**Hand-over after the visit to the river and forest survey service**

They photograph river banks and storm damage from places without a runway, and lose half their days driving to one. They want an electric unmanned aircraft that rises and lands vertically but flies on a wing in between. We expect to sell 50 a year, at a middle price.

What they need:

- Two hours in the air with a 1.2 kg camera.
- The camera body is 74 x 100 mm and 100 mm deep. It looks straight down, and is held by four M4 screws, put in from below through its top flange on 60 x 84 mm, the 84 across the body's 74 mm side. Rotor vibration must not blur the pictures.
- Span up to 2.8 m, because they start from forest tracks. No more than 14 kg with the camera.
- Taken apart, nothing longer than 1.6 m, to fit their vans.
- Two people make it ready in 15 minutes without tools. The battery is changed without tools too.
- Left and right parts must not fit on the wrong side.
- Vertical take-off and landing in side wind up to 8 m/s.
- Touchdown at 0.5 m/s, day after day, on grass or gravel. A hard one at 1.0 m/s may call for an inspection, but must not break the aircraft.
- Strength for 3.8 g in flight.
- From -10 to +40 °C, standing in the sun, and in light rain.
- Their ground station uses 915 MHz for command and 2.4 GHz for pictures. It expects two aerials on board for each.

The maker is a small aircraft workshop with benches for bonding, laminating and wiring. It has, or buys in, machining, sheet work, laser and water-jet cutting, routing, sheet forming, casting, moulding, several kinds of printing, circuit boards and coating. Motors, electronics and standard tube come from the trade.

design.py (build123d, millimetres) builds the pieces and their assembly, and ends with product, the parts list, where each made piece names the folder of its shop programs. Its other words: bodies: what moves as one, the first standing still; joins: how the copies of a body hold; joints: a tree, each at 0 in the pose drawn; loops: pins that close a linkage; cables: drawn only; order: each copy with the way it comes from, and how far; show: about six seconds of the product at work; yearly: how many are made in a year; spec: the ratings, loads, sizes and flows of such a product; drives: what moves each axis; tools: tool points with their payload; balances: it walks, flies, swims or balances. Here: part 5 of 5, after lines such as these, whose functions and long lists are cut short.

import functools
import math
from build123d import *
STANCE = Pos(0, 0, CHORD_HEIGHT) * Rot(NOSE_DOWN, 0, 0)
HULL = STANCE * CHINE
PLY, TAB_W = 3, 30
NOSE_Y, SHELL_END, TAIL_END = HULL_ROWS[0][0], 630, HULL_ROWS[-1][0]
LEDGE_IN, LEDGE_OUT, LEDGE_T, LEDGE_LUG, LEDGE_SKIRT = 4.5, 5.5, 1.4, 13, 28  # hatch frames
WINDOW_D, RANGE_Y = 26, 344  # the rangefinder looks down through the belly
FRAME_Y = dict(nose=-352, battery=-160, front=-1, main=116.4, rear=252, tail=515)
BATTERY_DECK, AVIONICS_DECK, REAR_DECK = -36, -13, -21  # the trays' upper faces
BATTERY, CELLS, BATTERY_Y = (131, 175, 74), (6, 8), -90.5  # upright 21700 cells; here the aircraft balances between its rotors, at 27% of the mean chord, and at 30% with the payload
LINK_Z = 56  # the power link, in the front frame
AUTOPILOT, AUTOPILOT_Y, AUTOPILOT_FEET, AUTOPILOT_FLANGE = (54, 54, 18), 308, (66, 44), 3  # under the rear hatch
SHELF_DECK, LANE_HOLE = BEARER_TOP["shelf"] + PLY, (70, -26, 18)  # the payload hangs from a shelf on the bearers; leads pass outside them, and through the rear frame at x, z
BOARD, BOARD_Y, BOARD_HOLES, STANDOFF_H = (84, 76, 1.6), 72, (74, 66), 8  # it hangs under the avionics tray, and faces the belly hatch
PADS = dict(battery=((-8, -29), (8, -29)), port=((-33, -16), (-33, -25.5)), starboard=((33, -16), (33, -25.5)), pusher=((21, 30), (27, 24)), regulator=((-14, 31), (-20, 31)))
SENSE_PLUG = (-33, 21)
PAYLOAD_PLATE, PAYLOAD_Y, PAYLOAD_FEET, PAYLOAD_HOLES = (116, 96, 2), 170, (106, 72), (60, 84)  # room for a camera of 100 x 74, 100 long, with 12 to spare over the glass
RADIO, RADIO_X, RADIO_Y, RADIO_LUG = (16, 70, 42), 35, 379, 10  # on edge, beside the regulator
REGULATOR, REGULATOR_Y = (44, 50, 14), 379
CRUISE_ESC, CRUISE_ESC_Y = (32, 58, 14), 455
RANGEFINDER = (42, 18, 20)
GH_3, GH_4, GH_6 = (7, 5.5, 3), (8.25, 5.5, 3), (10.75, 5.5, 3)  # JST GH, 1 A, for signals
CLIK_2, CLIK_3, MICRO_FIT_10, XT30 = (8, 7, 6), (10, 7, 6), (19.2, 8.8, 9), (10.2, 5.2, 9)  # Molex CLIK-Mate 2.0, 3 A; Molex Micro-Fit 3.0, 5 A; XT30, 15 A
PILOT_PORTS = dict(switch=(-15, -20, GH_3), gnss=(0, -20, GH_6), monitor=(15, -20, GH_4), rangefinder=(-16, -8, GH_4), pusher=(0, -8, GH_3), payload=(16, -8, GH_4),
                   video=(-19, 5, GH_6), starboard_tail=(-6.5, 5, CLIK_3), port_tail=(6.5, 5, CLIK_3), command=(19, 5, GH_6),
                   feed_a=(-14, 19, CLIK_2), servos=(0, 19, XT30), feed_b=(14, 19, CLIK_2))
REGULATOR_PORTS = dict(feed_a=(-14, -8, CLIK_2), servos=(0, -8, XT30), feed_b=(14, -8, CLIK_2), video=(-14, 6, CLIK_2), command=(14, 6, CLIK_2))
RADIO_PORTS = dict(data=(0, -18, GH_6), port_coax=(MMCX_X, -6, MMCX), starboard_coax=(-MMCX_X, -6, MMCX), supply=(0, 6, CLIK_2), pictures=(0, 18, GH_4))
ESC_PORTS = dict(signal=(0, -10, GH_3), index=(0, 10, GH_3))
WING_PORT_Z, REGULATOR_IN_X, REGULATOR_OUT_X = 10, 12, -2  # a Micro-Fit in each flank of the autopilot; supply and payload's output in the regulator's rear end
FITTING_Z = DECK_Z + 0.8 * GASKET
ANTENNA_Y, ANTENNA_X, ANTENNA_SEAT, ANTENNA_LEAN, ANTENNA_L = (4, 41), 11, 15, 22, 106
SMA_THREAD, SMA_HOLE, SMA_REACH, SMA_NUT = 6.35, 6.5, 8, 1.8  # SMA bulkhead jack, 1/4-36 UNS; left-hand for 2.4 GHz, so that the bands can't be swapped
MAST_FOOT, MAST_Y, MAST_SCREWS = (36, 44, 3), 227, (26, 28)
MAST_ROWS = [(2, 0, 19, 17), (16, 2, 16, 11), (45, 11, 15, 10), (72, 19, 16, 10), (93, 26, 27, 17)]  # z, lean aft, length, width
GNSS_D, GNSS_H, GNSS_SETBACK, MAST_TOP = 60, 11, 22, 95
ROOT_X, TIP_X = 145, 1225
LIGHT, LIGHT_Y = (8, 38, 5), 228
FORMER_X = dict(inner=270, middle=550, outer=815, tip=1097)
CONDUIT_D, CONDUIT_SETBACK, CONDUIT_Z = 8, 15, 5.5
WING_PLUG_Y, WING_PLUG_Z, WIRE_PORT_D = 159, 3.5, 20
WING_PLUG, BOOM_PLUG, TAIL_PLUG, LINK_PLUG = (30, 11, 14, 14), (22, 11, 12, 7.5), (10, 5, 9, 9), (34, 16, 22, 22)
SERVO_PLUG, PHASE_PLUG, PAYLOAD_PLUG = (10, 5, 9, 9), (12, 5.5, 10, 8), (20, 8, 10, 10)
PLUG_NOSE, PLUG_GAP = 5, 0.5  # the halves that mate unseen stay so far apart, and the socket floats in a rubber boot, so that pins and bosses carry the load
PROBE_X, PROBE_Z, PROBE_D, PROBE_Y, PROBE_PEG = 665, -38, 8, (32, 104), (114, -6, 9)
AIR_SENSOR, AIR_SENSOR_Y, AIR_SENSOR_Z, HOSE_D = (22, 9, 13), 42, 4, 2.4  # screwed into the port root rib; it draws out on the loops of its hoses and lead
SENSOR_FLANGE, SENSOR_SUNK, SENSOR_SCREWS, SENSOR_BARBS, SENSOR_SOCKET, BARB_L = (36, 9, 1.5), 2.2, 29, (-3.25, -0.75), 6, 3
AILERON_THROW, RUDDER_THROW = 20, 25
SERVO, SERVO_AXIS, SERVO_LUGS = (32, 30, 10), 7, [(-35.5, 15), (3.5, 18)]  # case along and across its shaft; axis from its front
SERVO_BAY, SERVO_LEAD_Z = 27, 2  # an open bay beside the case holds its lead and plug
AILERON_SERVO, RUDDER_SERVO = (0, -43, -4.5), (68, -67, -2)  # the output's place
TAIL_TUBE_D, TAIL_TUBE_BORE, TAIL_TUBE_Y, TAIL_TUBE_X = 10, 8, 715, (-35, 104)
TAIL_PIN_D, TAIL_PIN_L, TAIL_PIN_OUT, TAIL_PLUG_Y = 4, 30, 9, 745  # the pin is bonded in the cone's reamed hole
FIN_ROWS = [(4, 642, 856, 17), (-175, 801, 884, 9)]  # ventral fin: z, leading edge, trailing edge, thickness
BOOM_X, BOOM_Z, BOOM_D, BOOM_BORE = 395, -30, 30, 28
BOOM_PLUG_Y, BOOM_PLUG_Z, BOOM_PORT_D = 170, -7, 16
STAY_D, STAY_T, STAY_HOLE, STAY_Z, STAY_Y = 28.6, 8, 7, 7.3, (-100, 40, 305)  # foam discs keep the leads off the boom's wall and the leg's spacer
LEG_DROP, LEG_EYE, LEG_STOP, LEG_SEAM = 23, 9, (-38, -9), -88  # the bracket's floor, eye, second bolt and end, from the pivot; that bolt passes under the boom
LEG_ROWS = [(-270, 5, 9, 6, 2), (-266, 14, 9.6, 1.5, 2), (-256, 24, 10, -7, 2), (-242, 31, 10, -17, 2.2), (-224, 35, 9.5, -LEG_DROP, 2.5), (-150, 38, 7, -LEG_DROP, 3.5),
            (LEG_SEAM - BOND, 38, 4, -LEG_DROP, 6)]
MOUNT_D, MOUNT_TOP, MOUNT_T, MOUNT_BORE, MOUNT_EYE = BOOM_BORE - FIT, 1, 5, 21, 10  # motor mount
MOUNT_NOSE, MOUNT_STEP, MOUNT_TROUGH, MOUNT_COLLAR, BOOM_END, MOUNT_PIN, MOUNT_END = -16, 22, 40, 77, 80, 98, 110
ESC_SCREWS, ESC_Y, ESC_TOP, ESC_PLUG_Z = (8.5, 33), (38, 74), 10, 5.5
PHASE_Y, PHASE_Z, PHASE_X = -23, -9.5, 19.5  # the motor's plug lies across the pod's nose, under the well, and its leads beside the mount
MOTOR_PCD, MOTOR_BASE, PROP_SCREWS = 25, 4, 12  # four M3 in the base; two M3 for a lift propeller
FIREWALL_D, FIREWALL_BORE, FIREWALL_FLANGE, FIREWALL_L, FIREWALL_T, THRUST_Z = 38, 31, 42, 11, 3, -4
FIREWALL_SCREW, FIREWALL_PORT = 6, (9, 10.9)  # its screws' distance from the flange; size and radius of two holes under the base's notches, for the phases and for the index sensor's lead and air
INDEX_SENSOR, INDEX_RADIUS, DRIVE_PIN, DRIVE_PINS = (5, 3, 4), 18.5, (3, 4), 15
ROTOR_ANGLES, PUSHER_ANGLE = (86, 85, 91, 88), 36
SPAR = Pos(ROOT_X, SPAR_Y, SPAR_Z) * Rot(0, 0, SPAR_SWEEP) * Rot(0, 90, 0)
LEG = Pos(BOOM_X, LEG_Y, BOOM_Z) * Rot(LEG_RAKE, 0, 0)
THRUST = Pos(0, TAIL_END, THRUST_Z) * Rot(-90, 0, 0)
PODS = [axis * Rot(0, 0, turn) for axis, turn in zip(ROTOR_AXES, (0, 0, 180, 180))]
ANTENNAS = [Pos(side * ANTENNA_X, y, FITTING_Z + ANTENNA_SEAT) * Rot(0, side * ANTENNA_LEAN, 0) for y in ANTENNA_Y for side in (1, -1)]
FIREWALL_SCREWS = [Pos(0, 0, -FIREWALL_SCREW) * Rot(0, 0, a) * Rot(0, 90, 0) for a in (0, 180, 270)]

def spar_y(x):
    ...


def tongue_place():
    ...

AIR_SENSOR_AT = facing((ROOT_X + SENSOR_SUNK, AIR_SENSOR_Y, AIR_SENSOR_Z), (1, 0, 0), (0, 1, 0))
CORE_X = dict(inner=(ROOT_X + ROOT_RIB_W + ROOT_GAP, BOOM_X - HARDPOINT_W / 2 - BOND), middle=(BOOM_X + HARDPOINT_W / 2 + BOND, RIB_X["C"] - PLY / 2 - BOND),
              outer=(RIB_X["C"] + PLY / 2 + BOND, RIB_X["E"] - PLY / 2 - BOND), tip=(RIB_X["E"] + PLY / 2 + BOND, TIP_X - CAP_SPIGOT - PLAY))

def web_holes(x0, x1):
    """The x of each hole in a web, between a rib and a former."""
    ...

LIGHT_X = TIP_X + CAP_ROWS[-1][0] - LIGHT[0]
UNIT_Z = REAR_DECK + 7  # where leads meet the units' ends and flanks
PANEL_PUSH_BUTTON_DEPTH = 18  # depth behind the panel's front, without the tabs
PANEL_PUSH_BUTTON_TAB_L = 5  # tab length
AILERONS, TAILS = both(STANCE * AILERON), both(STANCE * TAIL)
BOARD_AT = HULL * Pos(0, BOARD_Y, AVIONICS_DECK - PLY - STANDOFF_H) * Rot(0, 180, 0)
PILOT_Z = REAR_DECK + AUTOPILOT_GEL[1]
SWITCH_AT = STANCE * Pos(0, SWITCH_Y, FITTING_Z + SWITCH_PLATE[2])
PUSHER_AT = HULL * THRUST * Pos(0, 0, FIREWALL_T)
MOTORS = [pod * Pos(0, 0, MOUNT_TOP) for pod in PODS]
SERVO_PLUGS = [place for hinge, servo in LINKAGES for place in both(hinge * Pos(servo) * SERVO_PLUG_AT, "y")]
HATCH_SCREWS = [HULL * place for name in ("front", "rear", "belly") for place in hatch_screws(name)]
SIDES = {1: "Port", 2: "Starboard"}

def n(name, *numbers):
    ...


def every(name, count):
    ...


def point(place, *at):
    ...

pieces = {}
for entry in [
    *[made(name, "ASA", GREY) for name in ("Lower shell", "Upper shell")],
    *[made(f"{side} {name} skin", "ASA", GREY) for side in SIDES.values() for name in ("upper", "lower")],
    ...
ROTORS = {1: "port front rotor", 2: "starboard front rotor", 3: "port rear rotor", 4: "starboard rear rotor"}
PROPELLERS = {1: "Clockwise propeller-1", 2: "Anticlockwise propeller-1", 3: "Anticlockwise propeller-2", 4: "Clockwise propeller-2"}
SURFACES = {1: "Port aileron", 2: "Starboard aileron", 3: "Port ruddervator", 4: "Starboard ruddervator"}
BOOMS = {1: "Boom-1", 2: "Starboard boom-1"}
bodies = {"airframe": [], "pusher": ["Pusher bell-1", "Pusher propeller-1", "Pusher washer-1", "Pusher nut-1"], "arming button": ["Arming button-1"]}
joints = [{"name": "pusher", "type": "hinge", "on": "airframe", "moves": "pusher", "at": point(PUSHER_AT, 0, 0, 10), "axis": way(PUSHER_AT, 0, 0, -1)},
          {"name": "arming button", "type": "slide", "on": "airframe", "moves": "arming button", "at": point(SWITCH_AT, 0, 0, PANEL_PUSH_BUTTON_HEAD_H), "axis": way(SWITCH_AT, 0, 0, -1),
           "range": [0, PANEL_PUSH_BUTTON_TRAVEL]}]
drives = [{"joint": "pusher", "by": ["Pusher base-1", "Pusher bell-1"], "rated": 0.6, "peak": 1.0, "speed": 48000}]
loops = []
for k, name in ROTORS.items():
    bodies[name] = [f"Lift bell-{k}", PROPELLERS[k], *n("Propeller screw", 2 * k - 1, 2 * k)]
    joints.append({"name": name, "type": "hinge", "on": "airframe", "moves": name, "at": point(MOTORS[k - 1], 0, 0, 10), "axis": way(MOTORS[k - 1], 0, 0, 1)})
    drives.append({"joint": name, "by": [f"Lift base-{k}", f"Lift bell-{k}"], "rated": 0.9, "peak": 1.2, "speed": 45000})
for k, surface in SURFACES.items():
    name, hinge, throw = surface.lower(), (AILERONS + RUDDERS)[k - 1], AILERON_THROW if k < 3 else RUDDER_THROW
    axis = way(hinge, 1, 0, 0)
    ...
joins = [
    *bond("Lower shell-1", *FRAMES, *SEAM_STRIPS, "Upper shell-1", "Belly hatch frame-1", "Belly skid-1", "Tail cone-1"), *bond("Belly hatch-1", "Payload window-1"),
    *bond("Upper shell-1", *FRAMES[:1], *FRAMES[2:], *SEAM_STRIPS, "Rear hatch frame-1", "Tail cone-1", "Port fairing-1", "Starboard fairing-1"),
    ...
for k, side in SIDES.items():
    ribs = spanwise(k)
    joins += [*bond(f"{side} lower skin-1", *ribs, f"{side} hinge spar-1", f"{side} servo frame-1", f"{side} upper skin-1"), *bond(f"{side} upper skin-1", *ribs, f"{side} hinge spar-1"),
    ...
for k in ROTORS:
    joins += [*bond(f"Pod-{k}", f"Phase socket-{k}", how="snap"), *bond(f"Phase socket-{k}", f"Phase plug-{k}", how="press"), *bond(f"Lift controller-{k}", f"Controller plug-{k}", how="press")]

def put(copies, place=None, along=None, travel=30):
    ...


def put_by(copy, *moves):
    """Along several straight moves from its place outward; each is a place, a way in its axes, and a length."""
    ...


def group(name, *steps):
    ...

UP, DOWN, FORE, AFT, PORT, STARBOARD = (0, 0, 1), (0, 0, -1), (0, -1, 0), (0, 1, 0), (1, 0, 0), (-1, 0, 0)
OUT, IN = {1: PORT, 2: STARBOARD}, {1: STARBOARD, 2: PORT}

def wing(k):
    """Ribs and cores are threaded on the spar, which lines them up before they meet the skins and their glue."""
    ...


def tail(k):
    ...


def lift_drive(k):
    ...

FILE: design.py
def boom_set(k):
    side = SIDES[k]
    return group(f"{side} boom", put(f"{side} saddle-1"), put(n("Saddle nut", k, k + 2), STANCE, DOWN, 70), put(BOOMS[k], STANCE, FORE, 430),
                 group(f"{side} harness", put(f"Plug carrier-{k}"), put(f"Boom plug-{k}", STANCE, UP)), put(f"@{side} harness", STANCE, UP),
                 put(f"Lead stay-{k + 2}", STANCE, FORE, 270), put(f"Lead stay-{k}", STANCE, FORE, 130), put(f"Lead stay-{k + 4}", STANCE, AFT, 130),
                 put(n("Leg spacer", k, k + 2), STANCE, OUT[k], 40), put(f"Leg bracket-{k}", STANCE * LEG, DOWN, 50),
                 group(f"{side} leg", put(f"Leg-{k}"), put(f"Leg spacer-{k + 4}", STANCE, OUT[k], 40)), put(f"@{side} leg", STANCE * LEG, FORE, 40),
                 put(n("Leg bolt", k, k + 2, k + 4), STANCE, OUT[k], 50), put(n("Leg nut", k, k + 2, k + 4), STANCE, IN[k], 10), *lift_drive(k), *lift_drive(k + 2))


def hatch_steps(name, first, last, outward):
    return [put(f"{name}-{k}", HATCH_SCREWS[k - 1 + (name == "Hatch screw")], outward, 12) for k in range(first, last + 1)]


order = [
    put("Lower shell-1"), put("Belly skid-1", HULL, DOWN),
    group("belly frame", put("Belly hatch frame-1"), *hatch_steps("Hatch insert", 6, 9, UP)), put("@belly frame", HULL, UP, 110),
    group("frames", put("Avionics tray-1"), put("Main frame-1", HULL, AFT), put(every("Spar bearer", 2), HULL, FORE, 260), put("Front frame-1", HULL, FORE),
          group("shelf", put("Payload shelf-1"), put(n("Nut plate", 13, 14, 15, 16), HULL, UP, 10)), put("@shelf", HULL, AFT, 140), put("Rear frame-1", HULL, AFT),
          put("Battery tray-1", HULL, FORE), put("Nose frame-1", HULL, FORE), put("Battery frame-1", HULL, DOWN, 70), put("Rear tray-1", HULL, AFT), put("Tail frame-1", HULL, AFT),
          put("Nose liner-1", HULL, FORE), *[put(f"{side} {name}-1", HULL, OUT[k]) for k, side in SIDES.items() for name in ("longeron", "tail longeron")],
          put(["Power socket-1", "Payload socket-1"], HULL, FORE, 20), put(every("Nut plate", 12), HULL, DOWN, 10), put("Crush block-1", HULL, DOWN), put("Crush block-2", HULL, DOWN),
          put("Battery stop-1", HULL, UP), put(every("Stop screw", 2), HULL, UP), put(every("Stop nut", 2), HULL, DOWN),
          put(every("Standoff", 4), HULL, DOWN), put(every("Standoff screw", 4), HULL, UP), put("Rangefinder-1", HULL, DOWN), put(every("Rangefinder screw", 2), HULL, UP)),
    put("@frames", HULL, UP, 110),
    group("front hatch frame", put("Front hatch frame-1"), *hatch_steps("Hatch insert", 1, 1, UP)), put("@front hatch frame", HULL, UP, 60),
    group("tail cone", put("Tail cone-1"), *[put(copies, TAILS[k - 1], OUT[k]) for k in SIDES for copies in ([f"Tail socket-{k}", f"Tail boot-{k}"], f"Tail pin-{k}")]),
    put("@tail cone", HULL, UP, 60),
    group("upper shell", put("Upper shell-1"), put(["Rear hatch frame-1", "Mast doubler-1"], HULL, DOWN, 100), *hatch_steps("Hatch insert", 2, 5, UP),
          group("antennas", put("Antenna base-1"), *[step for (name, k), place in zip([(name, k) for k in (1, 2) for name in ("Command", "Antenna")], ANTENNAS) for step in (
              put_by(f"{name} jack-{k}", (STANCE * place, DOWN, SMA_REACH + 2.5), (STANCE, DOWN, 20)), put(f"{name} jack nut-{k}", STANCE * place, UP, 12))]),
          group("switch", put("Switch plate-1"), put(["Arming switch-1", "Arming button-1"], STANCE, UP), put("Switch nut-1", STANCE, DOWN)),
          put(["Antenna gasket-1", "Switch gasket-1", "Mast gasket-1"], STANCE, UP), put("@antennas", STANCE, UP), put("@switch", STANCE, UP), put("Mast-1", STANCE, UP),
          put(every("Antenna screw", 2) + every("Switch screw", 2) + every("Mast screw", 4), STANCE, UP), put(every("Deck nut", 8), STANCE, DOWN),
          put("Knuckle bolt-1", STANCE, PORT), put("Knuckle nut-1", STANCE, STARBOARD, 10), put("GNSS antenna-1", STANCE, UP)),
    put("@upper shell", HULL, UP, 110), put("Spar sleeve-1", STANCE, PORT, 260), *[put(f"Incidence pin-{k}", STANCE, OUT[k], 50) for k in SIDES],
    # Every unit lies straight behind a hatch, with its screws and plugs toward it: the power board and the payload's plate over the belly hatch, the rest under the rear one.
    put("Power board-1", HULL, DOWN, 90), put(every("Board screw", 4), HULL, DOWN), put(every("Damper", 4), HULL, DOWN),
    group("payload plate", put("Payload plate-1"), put(every("Payload nut", 4), HULL, UP, 10)), put("@payload plate", HULL, DOWN, 130), put(every("Payload screw", 4), HULL, DOWN),
    put(every("Autopilot damper", 4), HULL, UP), put(["Autopilot-1", "Command radio-1", "Video radio-1", "Regulator-1", "Pusher controller-1"], HULL, UP, 110),
    put(every("Autopilot screw", 4) + every("Unit screw", 8), HULL, UP), put(["Front seal-1", "Rear seal-1"], HULL, UP, 100),
    *[step for k, side in SIDES.items() for step in (put(f"{side} fairing-1", STANCE, OUT[k], 90), put([f"Wing socket-{k}", f"Wing boot-{k}"], STANCE, OUT[k]))],
    put("Fin-1", STANCE, DOWN), put("Fin foot-1", STANCE, DOWN),
    group("pusher drive", put("Firewall-1"), put([*every("Lead bush", 2), "Index sensor-1"], HULL, AFT, 15),
          put([f"Pusher {part}-1" for part in ("base", "windings", "front bearing", "rear bearing", "bell")], HULL, AFT), put(every("Pusher screw", 4), HULL, FORE)),
    put("@pusher drive", HULL, AFT), *[put(f"Firewall screw-{k}", HULL * THRUST * place, UP, 15) for k, place in enumerate(FIREWALL_SCREWS, 1)],
    put("Joiner-1", STANCE, PORT, 570),
    *[step for k, side in SIDES.items() for step in (
        wing(k), put(f"@{side} wing", STANCE, OUT[k], 280), put(f"Wing washer-{k}", STANCE, UP), put(f"Wing lock-{k}", STANCE, UP),
        boom_set(k), put(f"@{side} boom", STANCE, DOWN, 40), put(n("Boom washer", k, k + 2), STANCE, UP), put(n("Boom screw", k, k + 2), STANCE, UP),
        tail(k), put(f"@{side} tail", TAILS[k - 1], OUT[k], 40), put(f"Tail washer-{k}", TAILS[k - 1], UP), put(f"Tail lock-{k}", TAILS[k - 1], UP))],
    group("belly hatch", put("Belly hatch-1"), put("Payload window-1", HULL, DOWN)), put("@belly hatch", HULL, DOWN), put("Rear hatch-1", HULL, UP), *hatch_steps("Hatch screw", 1, 8, UP),
    *[put(copy, STANCE * place, UP) for copy, place in zip([f"{name}-{k}" for k in (1, 2) for name in ("Command antenna", "Antenna")], ANTENNAS)],
    *[put(copies, MOTORS[k - 1], UP) for k in ROTORS for copies in (PROPELLERS[k], n("Propeller screw", 2 * k - 1, 2 * k))],
    put("Pusher propeller-1", HULL, AFT), put("Pusher washer-1", HULL, AFT), put("Pusher nut-1", HULL, AFT),
    # The battery goes in last, over its stop and back under the deck, so that no hand is on a propeller while the drives are live.
    put_by("Battery-1", (HULL, UP, 2 * PLY + 2.5), (HULL, FORE, 42), (HULL, UP, 130)), {"put": every("Battery strap", 2), "in_place": "threaded"}, put_by("Power link-1", (HULL, FORE, 24), (HULL, UP, 60)),
    put_by("Front hatch-1", (HULL, (0, -1, 0.1), 12), (HULL, UP, 60)) | {"turn": {"at": point(HULL * tongue_place(), 0, LEDGE_IN, -1), "axis": [1, 0, 0], "angle": -4}},
    group("latch", put("Latch wing-1"), put("Latch screw-1", HATCH_SCREWS[0], UP, 12)), put("@latch", HATCH_SCREWS[0], UP, 12),
]


def cable(d, colour, *corners):
    """A lead through corners that are given as places; each is rounded to 3.6 diameters."""
    spots = [place.position for place in corners]
    ways = [(b - a).normalized() for a, b in zip(spots, spots[1:])]
    through = [(spots[0], ways[0])]
    for spot, before, after in zip(spots[1:], ways, ways[1:]):
        radius, half = 3.6 * d, math.radians(before.get_angle(after)) / 2
        reach, middle = radius * math.tan(half), [(spot + (after - before).normalized() * radius * (1 / math.cos(half) - 1), (before + after).normalized())] * (half > 0.4)
        through += [(spot - before * reach, before), *middle, (spot + after * reach, after)] if reach > 0.5 else [(spot, (before + after).normalized())]
    through.append((spots[-1], ways[-1]))
    kept = [entry for entry, later in zip(through, through[1:]) if (later[0] - entry[0]).dot(entry[1]) > 0.5] + through[-1:]
    return {"d": d, "finish": f"{colour} rubber", "through": [["airframe", [round(v, 2) for v in at], [round(v, 3) for v in along]] for at, along in kept]}


def run(place, side, *spots):
    """Corners in the axes of a place; with side -1, their mirror images."""
    return [place * Pos(side * x, y, z) for x, y, z in spots]


def from_pad(name, pole, height, face=BOARD[2]):
    """Square off a pad of the power board, to a height in the fuselage."""
    x, y = PADS[name][pole]
    return run(BOARD_AT, 1, (x, y, face)) + run(HULL, 1, (-x, BOARD_Y + y, height))


def from_port(unit, name, height, off=0.0):
    """Up out of a socket on a unit's top, to a height in the fuselage."""
    ports, x0, y0, top = TOPS[unit]
    x, y, kind = ports[name]
    return run(HULL, 1, (x0 + x + off, y0 + y, top + kind[2]), (x0 + x + off, y0 + y, height))


def bridge(start, end, height, off=0.0):
    """From one unit's socket over to another's."""
    return from_port(*start, height, off) + from_port(*end, height, off)[::-1]


def lane(side, x, z):
    """Aft through the rear frame, at x and z from the middle of its hole."""
    return run(HULL, side, *[(LANE_HOLE[0] + x, FRAME_Y["rear"] + y, LANE_HOLE[1] + z) for y in (-16, 16)])


def conduit(x, dy, dz):
    return (x, spar_y(x) + CONDUIT_SETBACK + dy, CONDUIT_Z + dz)


# Rails
#   43.2 V, 50.4 V when full; 43 A in hover, 68 A in transition, 137 A with every drive at its peak: battery, power link (pulled, it cuts every drive), 8 AWG, shunt and planes of the power board
#     each wing 21 A, 56 A peak, behind a 60 A fuse on the board: 12 AWG through the wing and boom plugs; in the boom 16 AWG to a plug on each 40 A lift controller, and three 16 AWG phases through a plug to its motor
#     pusher 6 A, 22 A peak, behind a 30 A fuse: 16 AWG to its 40 A controller, and three 16 AWG phases; regulator 3 A, behind a 7 A fuse: 20 AWG to an XT30
#     the board's clamp conducts from 57 V and holds 50 A of surge under 80 V, which all that hangs on this rail bears; the controllers stop braking at 54 V
#   2 x 5 V 3 A, each on its own 22 AWG lead and 3 A plugs: regulator to autopilot, which feeds the GNSS antenna, air sensor, rangefinder and position lights, and reads the power board's monitor
#   7.4 V 8 A, on an 18 AWG pair and XT30 plugs: regulator to the autopilot's servo rail; four servos, 1.5 A each, on three-core leads with their signals, each with a plug beside its case
#   12 V 3 A, fused: regulator to both radios, 1.1 A; each has a data lead to the autopilot, and two 50 ohm coaxial leads from its MMCX jacks to its antennas; the video radio feeds its own blower
#   12 V 3 A, on a fuse of its own: regulator to the payload's socket, which also has Ethernet to the video radio, and serial line and trigger from the autopilot
# The autopilot's outputs reach the five controllers on signal leads, and stay off until the arming switch is pressed; the pusher's stays locked until the rangefinder shows that the aircraft has climbed clear.
# Supply and signal leads of the avionics are sheathed cables of two to ten cores, each with its own return. Those of the autopilot rise in free bows, which don't bridge its mounts.
# Leads are tied to the frames and trays, and the heavy ones part at bullet connectors beside the board and the pusher's controller; ties, bullets and slack aren't drawn
# The controllers run the motors without sensors and brake them electrically; the pusher's also feeds the index sensor, and holds the blades level by it. Each servo has its own position sensor.
RADIO_TOP, PILOT_FLANK = REAR_DECK + RADIO[2], AUTOPILOT[0] / 2 + MICRO_FIT_10[2]
TOPS = dict(pilot=(PILOT_PORTS, 0, AUTOPILOT_Y, PILOT_Z + AUTOPILOT[2]), regulator=(REGULATOR_PORTS, 0, REGULATOR_Y, REAR_DECK + REGULATOR[2]),
            command=(RADIO_PORTS, RADIO_X, RADIO_Y, RADIO_TOP), video=(RADIO_PORTS, -RADIO_X, RADIO_Y, RADIO_TOP), pusher=(ESC_PORTS, 0, CRUISE_ESC_Y, REAR_DECK + CRUISE_ESC[2]))
REGULATOR_BACK, ESC_BACK, LINK_FACE = REGULATOR_Y + REGULATOR[1] / 2, CRUISE_ESC_Y + CRUISE_ESC[1] / 2, FRAME_Y["front"] - 4
SOCKET_BACK, PLUG_BACK, BOOM_SOCKET_FACE = ROOT_X - PLUG_GAP - WING_PLUG[2], ROOT_X + WING_PLUG[3], BOOM_X - BOOM_PLUG[1] / 2
PAYLOAD_BACK, SERVO_FACE = FRAME_Y["rear"] - 4 + PAYLOAD_PLUG[2], -SERVO[0] - SERVO_BAY
SENSOR_BACK, SENSOR_LEAD_Y, BARB_Y = (AIR_SENSOR_AT * Pos(0, 0, AIR_SENSOR[2])).position.X, AIR_SENSOR_Y + SENSOR_SOCKET, AIR_SENSOR_Y + sum(SENSOR_BARBS) / 2
HOSE_TURN, SENSOR_LEAD_X = (web_holes(CORE_X[bay][0], FORMER_X[bay])[k] for bay, k in (("middle", 1), ("inner", 0)))  # where they cross the webs
HOSE_WAY = [(PROBE_X, PROBE_PEG[0], PROBE_Z), (PROBE_X, PROBE_PEG[0], 4), (HOSE_TURN, PROBE_PEG[0], 4), (HOSE_TURN, 57, 4)]
HOSE_LOOPS = [(345, 57, 4), (310, 31, 4), (282, 44, 4), (245, 44, 4), (208, 19, 4), (178, BARB_Y, AIR_SENSOR_Z)]
cables = [
    *[cable(3, "black", *bridge(("regulator", name), ("pilot", name), 32)) for name in ("feed_a", "feed_b")],
    cable(2.4, "grey", *run(BOARD_AT, 1, (*SENSE_PLUG, BOARD[2] + 4.3)), *run(HULL, 1, (-SENSE_PLUG[0], BOARD_Y + SENSE_PLUG[1], -41), (68, BOARD_Y + SENSE_PLUG[1], -41), (68, 175, -30)),
          *lane(1, -3.5, 4), *run(HULL, 1, (54, 284, 36)), *from_port("pilot", "monitor", 36)[::-1]),
    cable(1.8, "white", *bridge(("pilot", "pusher"), ("pusher", "signal"), 43)),
    cable(1.4, "white", *from_port("pusher", "index", 8), *run(HULL, 1, (0, 640, -4), (0, 700, -9.5), (0, 830, -9.5), (0, 880, 7.6)),
          *run(PUSHER_AT, 1, (0, -11.6, -1), (0, INDEX_SENSOR[1] / 2 - INDEX_RADIUS, 2.6))),
    cable(3, "grey", *from_port("pilot", "rangefinder", 29), *run(HULL, -1, (57, RANGE_Y, 29), (57, RANGE_Y, -34), (RANGEFINDER[0] / 2, RANGE_Y, -34))),
    # The payload's supply, its pictures and its commands
    cable(2, "red", *run(HULL, 1, (29, PAYLOAD_BACK, -31.5), (29, 385, -31.5), *[(REGULATOR_OUT_X, y, z) for y, z in ((420, -31.5), (420, UNIT_Z), (REGULATOR_BACK + CLIK_2[2], UNIT_Z))])),
    cable(3, "blue", *run(HULL, 1, (24, PAYLOAD_BACK, -31.5), (24, 372, -31.5), (-20, 420, -31.5), (-20, 420, 36)), *from_port("video", "pictures", 36)[::-1]),
    cable(2.4, "grey", *from_port("pilot", "payload", 28), *run(HULL, 1, (36, 268, 28), (36, 268, -31.5), (36, PAYLOAD_BACK, -31.5))),
    cable(3, "black", *from_port("pilot", "gnss", 52), *run(HULL, 1, (0, 230.5, 52)),
          *run(STANCE, 1, (0, MAST_Y, FITTING_Z), *[(0, MAST_Y + lean, FITTING_Z + z) for z, lean, *_ in MAST_ROWS[1:-1]], (0, MAST_Y + MAST_ROWS[-1][1], FITTING_Z + MAST_TOP))),
    *[cable(HOSE_D, "clear", *run(STANCE, 1, (PROBE_X, PROBE_Y[1], PROBE_Z - off), *[(x - off * (x == HOSE_TURN), y + off, z) for x, y, z in HOSE_WAY],  # total and static pressure
                                  *[(x, y + 1.3 * off, z) for x, y, z in HOSE_LOOPS], (SENSOR_BACK + BARB_L, BARB_Y + off, AIR_SENSOR_Z))) for off in (1.25, -1.25)],
    cable(2.2, "grey", *run(STANCE, 1, (SENSOR_BACK + GH_4[2], SENSOR_LEAD_Y, AIR_SENSOR_Z), (175, SENSOR_LEAD_Y, AIR_SENSOR_Z), (195, 51, -5), (225, 51, -5), (225, 51, 11.5),  # its loop
                            *[(SENSOR_LEAD_X, y, z) for y, z in ((51, 11.5), (83, 13.5), (93, 19.4), (107, 19.4), (114.6, 13.5), (129, 13.2), (147, 4.5))], (PLUG_BACK, 147, 4.5))),
]
for pole, colour in enumerate(("red", "black")):
    x, link_x, step = 5 * pole - 2.5, -PADS["battery"][pole][0], 3.5 * pole
    cables += [
        cable(6.5, colour, *run(HULL, 1, (link_x, -74, BATTERY_DECK + BATTERY[2]), (link_x, -56, LINK_Z), (link_x, LINK_FACE - LINK_PLUG[3], LINK_Z))),
        cable(6.5, colour, *from_pad("battery", pole, LINK_Z, 0), *run(HULL, 1, (link_x, LINK_FACE + LINK_PLUG[2], LINK_Z))),
        cable(2.8, colour, *from_pad("pusher", pole, -37), *run(HULL, -1, (62.5 + step, BOARD_Y + PADS["pusher"][pole][1], -37), (62.5 + step, 175, -37)), *lane(-1, step - 4, -4.5),
              *run(HULL, -1, (62 + step, 305, UNIT_Z), (46 + step, 335, UNIT_Z), (46 + step, 436 + 2 * step, UNIT_Z), (CRUISE_ESC[0] / 2, 436 + 2 * step, UNIT_Z))),
        cable(1.8, colour, *from_pad("regulator", pole, step - 37), *run(HULL, 1, (61 + step, BOARD_Y + PADS["regulator"][pole][1], step - 37), (61 + step, 175, -37)), *lane(1, step - 4, -4.5),
              *run(HULL, 1, (62 + step, 305, UNIT_Z), (46 + step, 335, UNIT_Z), (46 + step, 420 + step, UNIT_Z), *[(REGULATOR_IN_X - x, y, UNIT_Z) for y in (420 + step, REGULATOR_BACK + XT30[2])])),
        cable(2.3, colour, *bridge(("regulator", "servos"), ("pilot", "servos"), 32, x)),
        cable(1.2, colour, *run(SWITCH_AT, 1, (x, 0, -PANEL_PUSH_BUTTON_DEPTH - PANEL_PUSH_BUTTON_TAB_L)), *run(HULL, 1, (x, 134.7, 48), (x / 2 - 15, 235, 48)),
              *from_port("pilot", "switch", 48, x / 2)[::-1]),
    ]
for k, side, radio_name in ((1, 1, "command"), (2, -1, "video")):
    servo, panel = AILERONS[k - 1] * Pos(side * AILERON_SERVO[0], *AILERON_SERVO[1:]), TAILS[k - 1]
    for pole, colour in enumerate(("red", "black")):
        x, y = 72.5 + 5 * pole, WING_PLUG_Y - 3.5 + 7 * pole
        cables += [cable(4.2, colour, *from_pad(SIDES[k].lower(), pole, -42), *run(HULL, side, (x, BOARD_Y + PADS["port"][pole][1], -42), (x, y, -42)),
                         *run(STANCE, side, (x, y, 0), (104, y, 0), (SOCKET_BACK, y + 2, 1.5))),
                   cable(4.2, colour, *run(STANCE, side, (PLUG_BACK, y + 6, 1.5), (BOOM_SOCKET_FACE, BOOM_PLUG_Y - 5 + 5 * pole, 2)))]
    cables += [
        cable(5, "black", *run(HULL, side, *[(x, AUTOPILOT_Y, PILOT_Z + WING_PORT_Z) for x in (PILOT_FLANK, LANE_HOLE[0] + 3)]), *lane(side, 3, 3)[::-1],
              *run(STANCE, side, (LANE_HOLE[0] + 3, WING_PLUG_Y, 8), (104, WING_PLUG_Y, 7.5), (SOCKET_BACK, WING_PLUG_Y - 8, 5.5))),
        cable(2.4, "white", *run(STANCE, side, (PLUG_BACK, 172, 5.5), (BOOM_SOCKET_FACE, BOOM_PLUG_Y + 5, 2))),
        cable(2.2, "orange", *run(STANCE, side, (PLUG_BACK, 153, 4.5), (300, 152, 4.5), conduit(BOOM_X, 2.8, -1), conduit(FORMER_X["middle"], 1.8, -1), conduit(FORMER_X["outer"] + 3, 1.8, -1)),
              *run(servo, side, *[(SERVO_FACE - SERVO_PLUG[2] - back, 0, SERVO_LEAD_Z) for back in (5, 0)])),
        cable(1.8, "white", *run(STANCE, side, (PLUG_BACK, 150, 7.5), (300, 149.5, 7.5), conduit(BOOM_X, 1, 2), conduit(FORMER_X["middle"], 0, 2), conduit(FORMER_X["tip"], 0, 2),
                                 conduit(TIP_X - 3, 0, 0), (TIP_X - 3, LIGHT_Y - 12, 2), (LIGHT_X, LIGHT_Y - 12, 2))),
        cable(2.4, "red", *bridge(("regulator", radio_name), (radio_name, "supply"), 37)), cable(2.4, "grey", *bridge(("pilot", radio_name), (radio_name, "data"), 36)),
        cable(2.6, "orange", *from_port("pilot", f"{SIDES[k].lower()}_tail", 39), *run(HULL, side, (6.5, 400, 39), (15, 500, 8), (13, 690, -10), (11, 730, -10)),
              *run(panel, side, (-27, TAIL_PLUG_Y, 0), (-PLUG_GAP - TAIL_PLUG[2], TAIL_PLUG_Y, 0))),
        *[cable(2.2, "orange", *[place * Pos(0, 0, -back) for back in (SERVO_PLUG[3], SERVO_BAY)]) for place in SERVO_PLUGS[k - 1::2]],
    ]
    for jack, y, off in zip(ANTENNAS[k - 1::2], ANTENNA_Y, (2, -2)):
        cables.append(cable(1.8, "brown", STANCE * jack * Pos(0, 0, -6), STANCE * jack * Pos(0, 0, -17), *run(HULL, side, (4.6, y + 5, 69), (22 + off, y + 26, 69), (22 + off, 150, 66), (22 + off, 235, 55)),
                            *from_port(radio_name, "port_coax" if side * off > 0 else "starboard_coax", 46)[::-1]))
    for pod, toward in ((PODS[k - 1], -1), (PODS[k + 1], 1)):
        for x, z, d, colour in ((-3.6, -0.7, 2.6, "red"), (0, 1.7, 1.6, "white"), (3.6, -0.7, 2.6, "black")):  # they close up to a bunch, which the stays hold
            y, bunch = BOOM_PLUG_Y + 3.4 * toward, [(BOOM_X + 0.4 * x, BOOM_PLUG_Y + toward * reach, BOOM_Z + STAY_Z + z) for reach in (45, 55, *((280, 290) if toward < 0 else (145, 155)))]
            cables.append(cable(d, colour, *run(STANCE, side, (BOOM_X + x, y, BOOM_PLUG_Z - BOOM_PLUG[3]), (BOOM_X + x, y, BOOM_Z + ESC_PLUG_Z), *bunch),
                                *run(pod, -toward * side, (x, MOUNT_END, ESC_PLUG_Z), (x, ESC_Y[1] + PHASE_PLUG[3], ESC_PLUG_Z))))
        for off in (-3, 0, 3):  # from the controller's flank to the socket, and from the plug up through a notch in the motor's base
            z, y = PHASE_Z - off, ESC_Y[0] + 11 + 2.2 * off
            cables += [cable(2.6, "black", *run(pod, -1, (10, y, 5.5), (PHASE_X, y, 5.5), (PHASE_X, 18, z), (PHASE_X, PHASE_Y, z), (PHASE_PLUG[2], PHASE_Y, z))),
                       cable(2.6, "black", *run(pod, 1, (PHASE_PLUG[3], PHASE_Y, z), (PHASE_X, PHASE_Y, z), (PHASE_X, off, z), (PHASE_X, off, MOUNT_TOP + MOTOR_BASE + 2)))]
for x, drop in ((-2.1, 0.9), (0, 2.45), (2.1, 0.9)):  # under the tails' sockets, over the fin's, and through the firewall's bush and a notch in the motor's base
    z, wide = THRUST_Z - FIREWALL_PORT[1] - drop, 1.3 * x
    cables.append(cable(2.6, "black", *run(HULL, 1, (2 * wide, ESC_BACK, UNIT_Z), (wide, 640, UNIT_Z), (wide, TAIL_TUBE_Y, -16), (wide, 745, -13.5), (wide, 830, -13.5), (x, 890, z),
                                           (x, TAIL_END + FIREWALL_T + MOTOR_BASE + 2, z))))

SPIN = {name: 1080 if PROPELLERS[k].startswith("Anti") else -1080 for k, name in ROTORS.items()}
PARKED = 90 + PUSHER_ANGLE  # the pusher's turn that lays its blades level


def surfaces(roll, port_tail, starboard_tail):
    return dict(zip((name.lower() for name in SURFACES.values()), (roll, -roll, port_tail, starboard_tail)))


product = {
    "name": "VTOL fixed-wing unmanned aircraft",
    "yearly": 50,
    "pieces": pieces,
    "bodies": bodies,
    "joins": joins,
    "joints": joints,
    "loops": loops,
    "drives": drives,
    "cables": cables,
    "order": order,
    "balances": True,
    "tools": [{"on": "Payload plate-1", "at": point(HULL, 0, PAYLOAD_Y, -25), "payload_kg": 1.2}],
    "show": [{"move": SPIN, "seconds": 1.5, "steady": True},
             {"move": {**{name: 2 * turn for name, turn in SPIN.items()}, "pusher": 720, **surfaces(0, -15, -15)}, "seconds": 1.5, "steady": True},
             {"move": {"pusher": 1440, **surfaces(AILERON_THROW, RUDDER_THROW, -RUDDER_THROW)}, "seconds": 1, "steady": True},
             {"move": {"pusher": 2520, **surfaces(-AILERON_THROW, -RUDDER_THROW, RUDDER_THROW)}, "seconds": 1.5, "steady": True},
             {"move": {**{name: 3 * turn for name, turn in SPIN.items()}, "pusher": 2700 + PARKED, **surfaces(0, 0, 0)}, "seconds": 1.5, "steady": True}],
    "spec": {"size": [2500, None, None], "grams": 9800, "volts": 43.2, "watts": 270, "run_hours": 2,
             # A rotor at full thrust; a leg, and the fin with side drift, in a landing at 3 g; the payload and the lift of an outer wing at 3.8 g
             "loads": [{"on": "Lift base-1", "newtons": 52, "way": [0, 0, 1]}, {"on": "Leg-1", "newtons": 140, "way": [0, 0, 1], "at": point(STANCE * LEG, 0, LEG_ROWS[4][0], -LEG_DROP)},
                       {"on": "Fin-1", "newtons": 105, "way": [0.447, 0, 0.894], "at": point(STANCE, 0, sum(FIN_ROWS[-1][1:3]) / 2, FIN_ROWS[-1][0])},
                       {"on": "Payload plate-1", "newtons": 45, "way": [0, 0, -1]}, {"on": "Spar-1", "newtons": 140, "way": [0, 0, 1], "at": point(STANCE * SPAR, 0, 0, 575)}]},
}
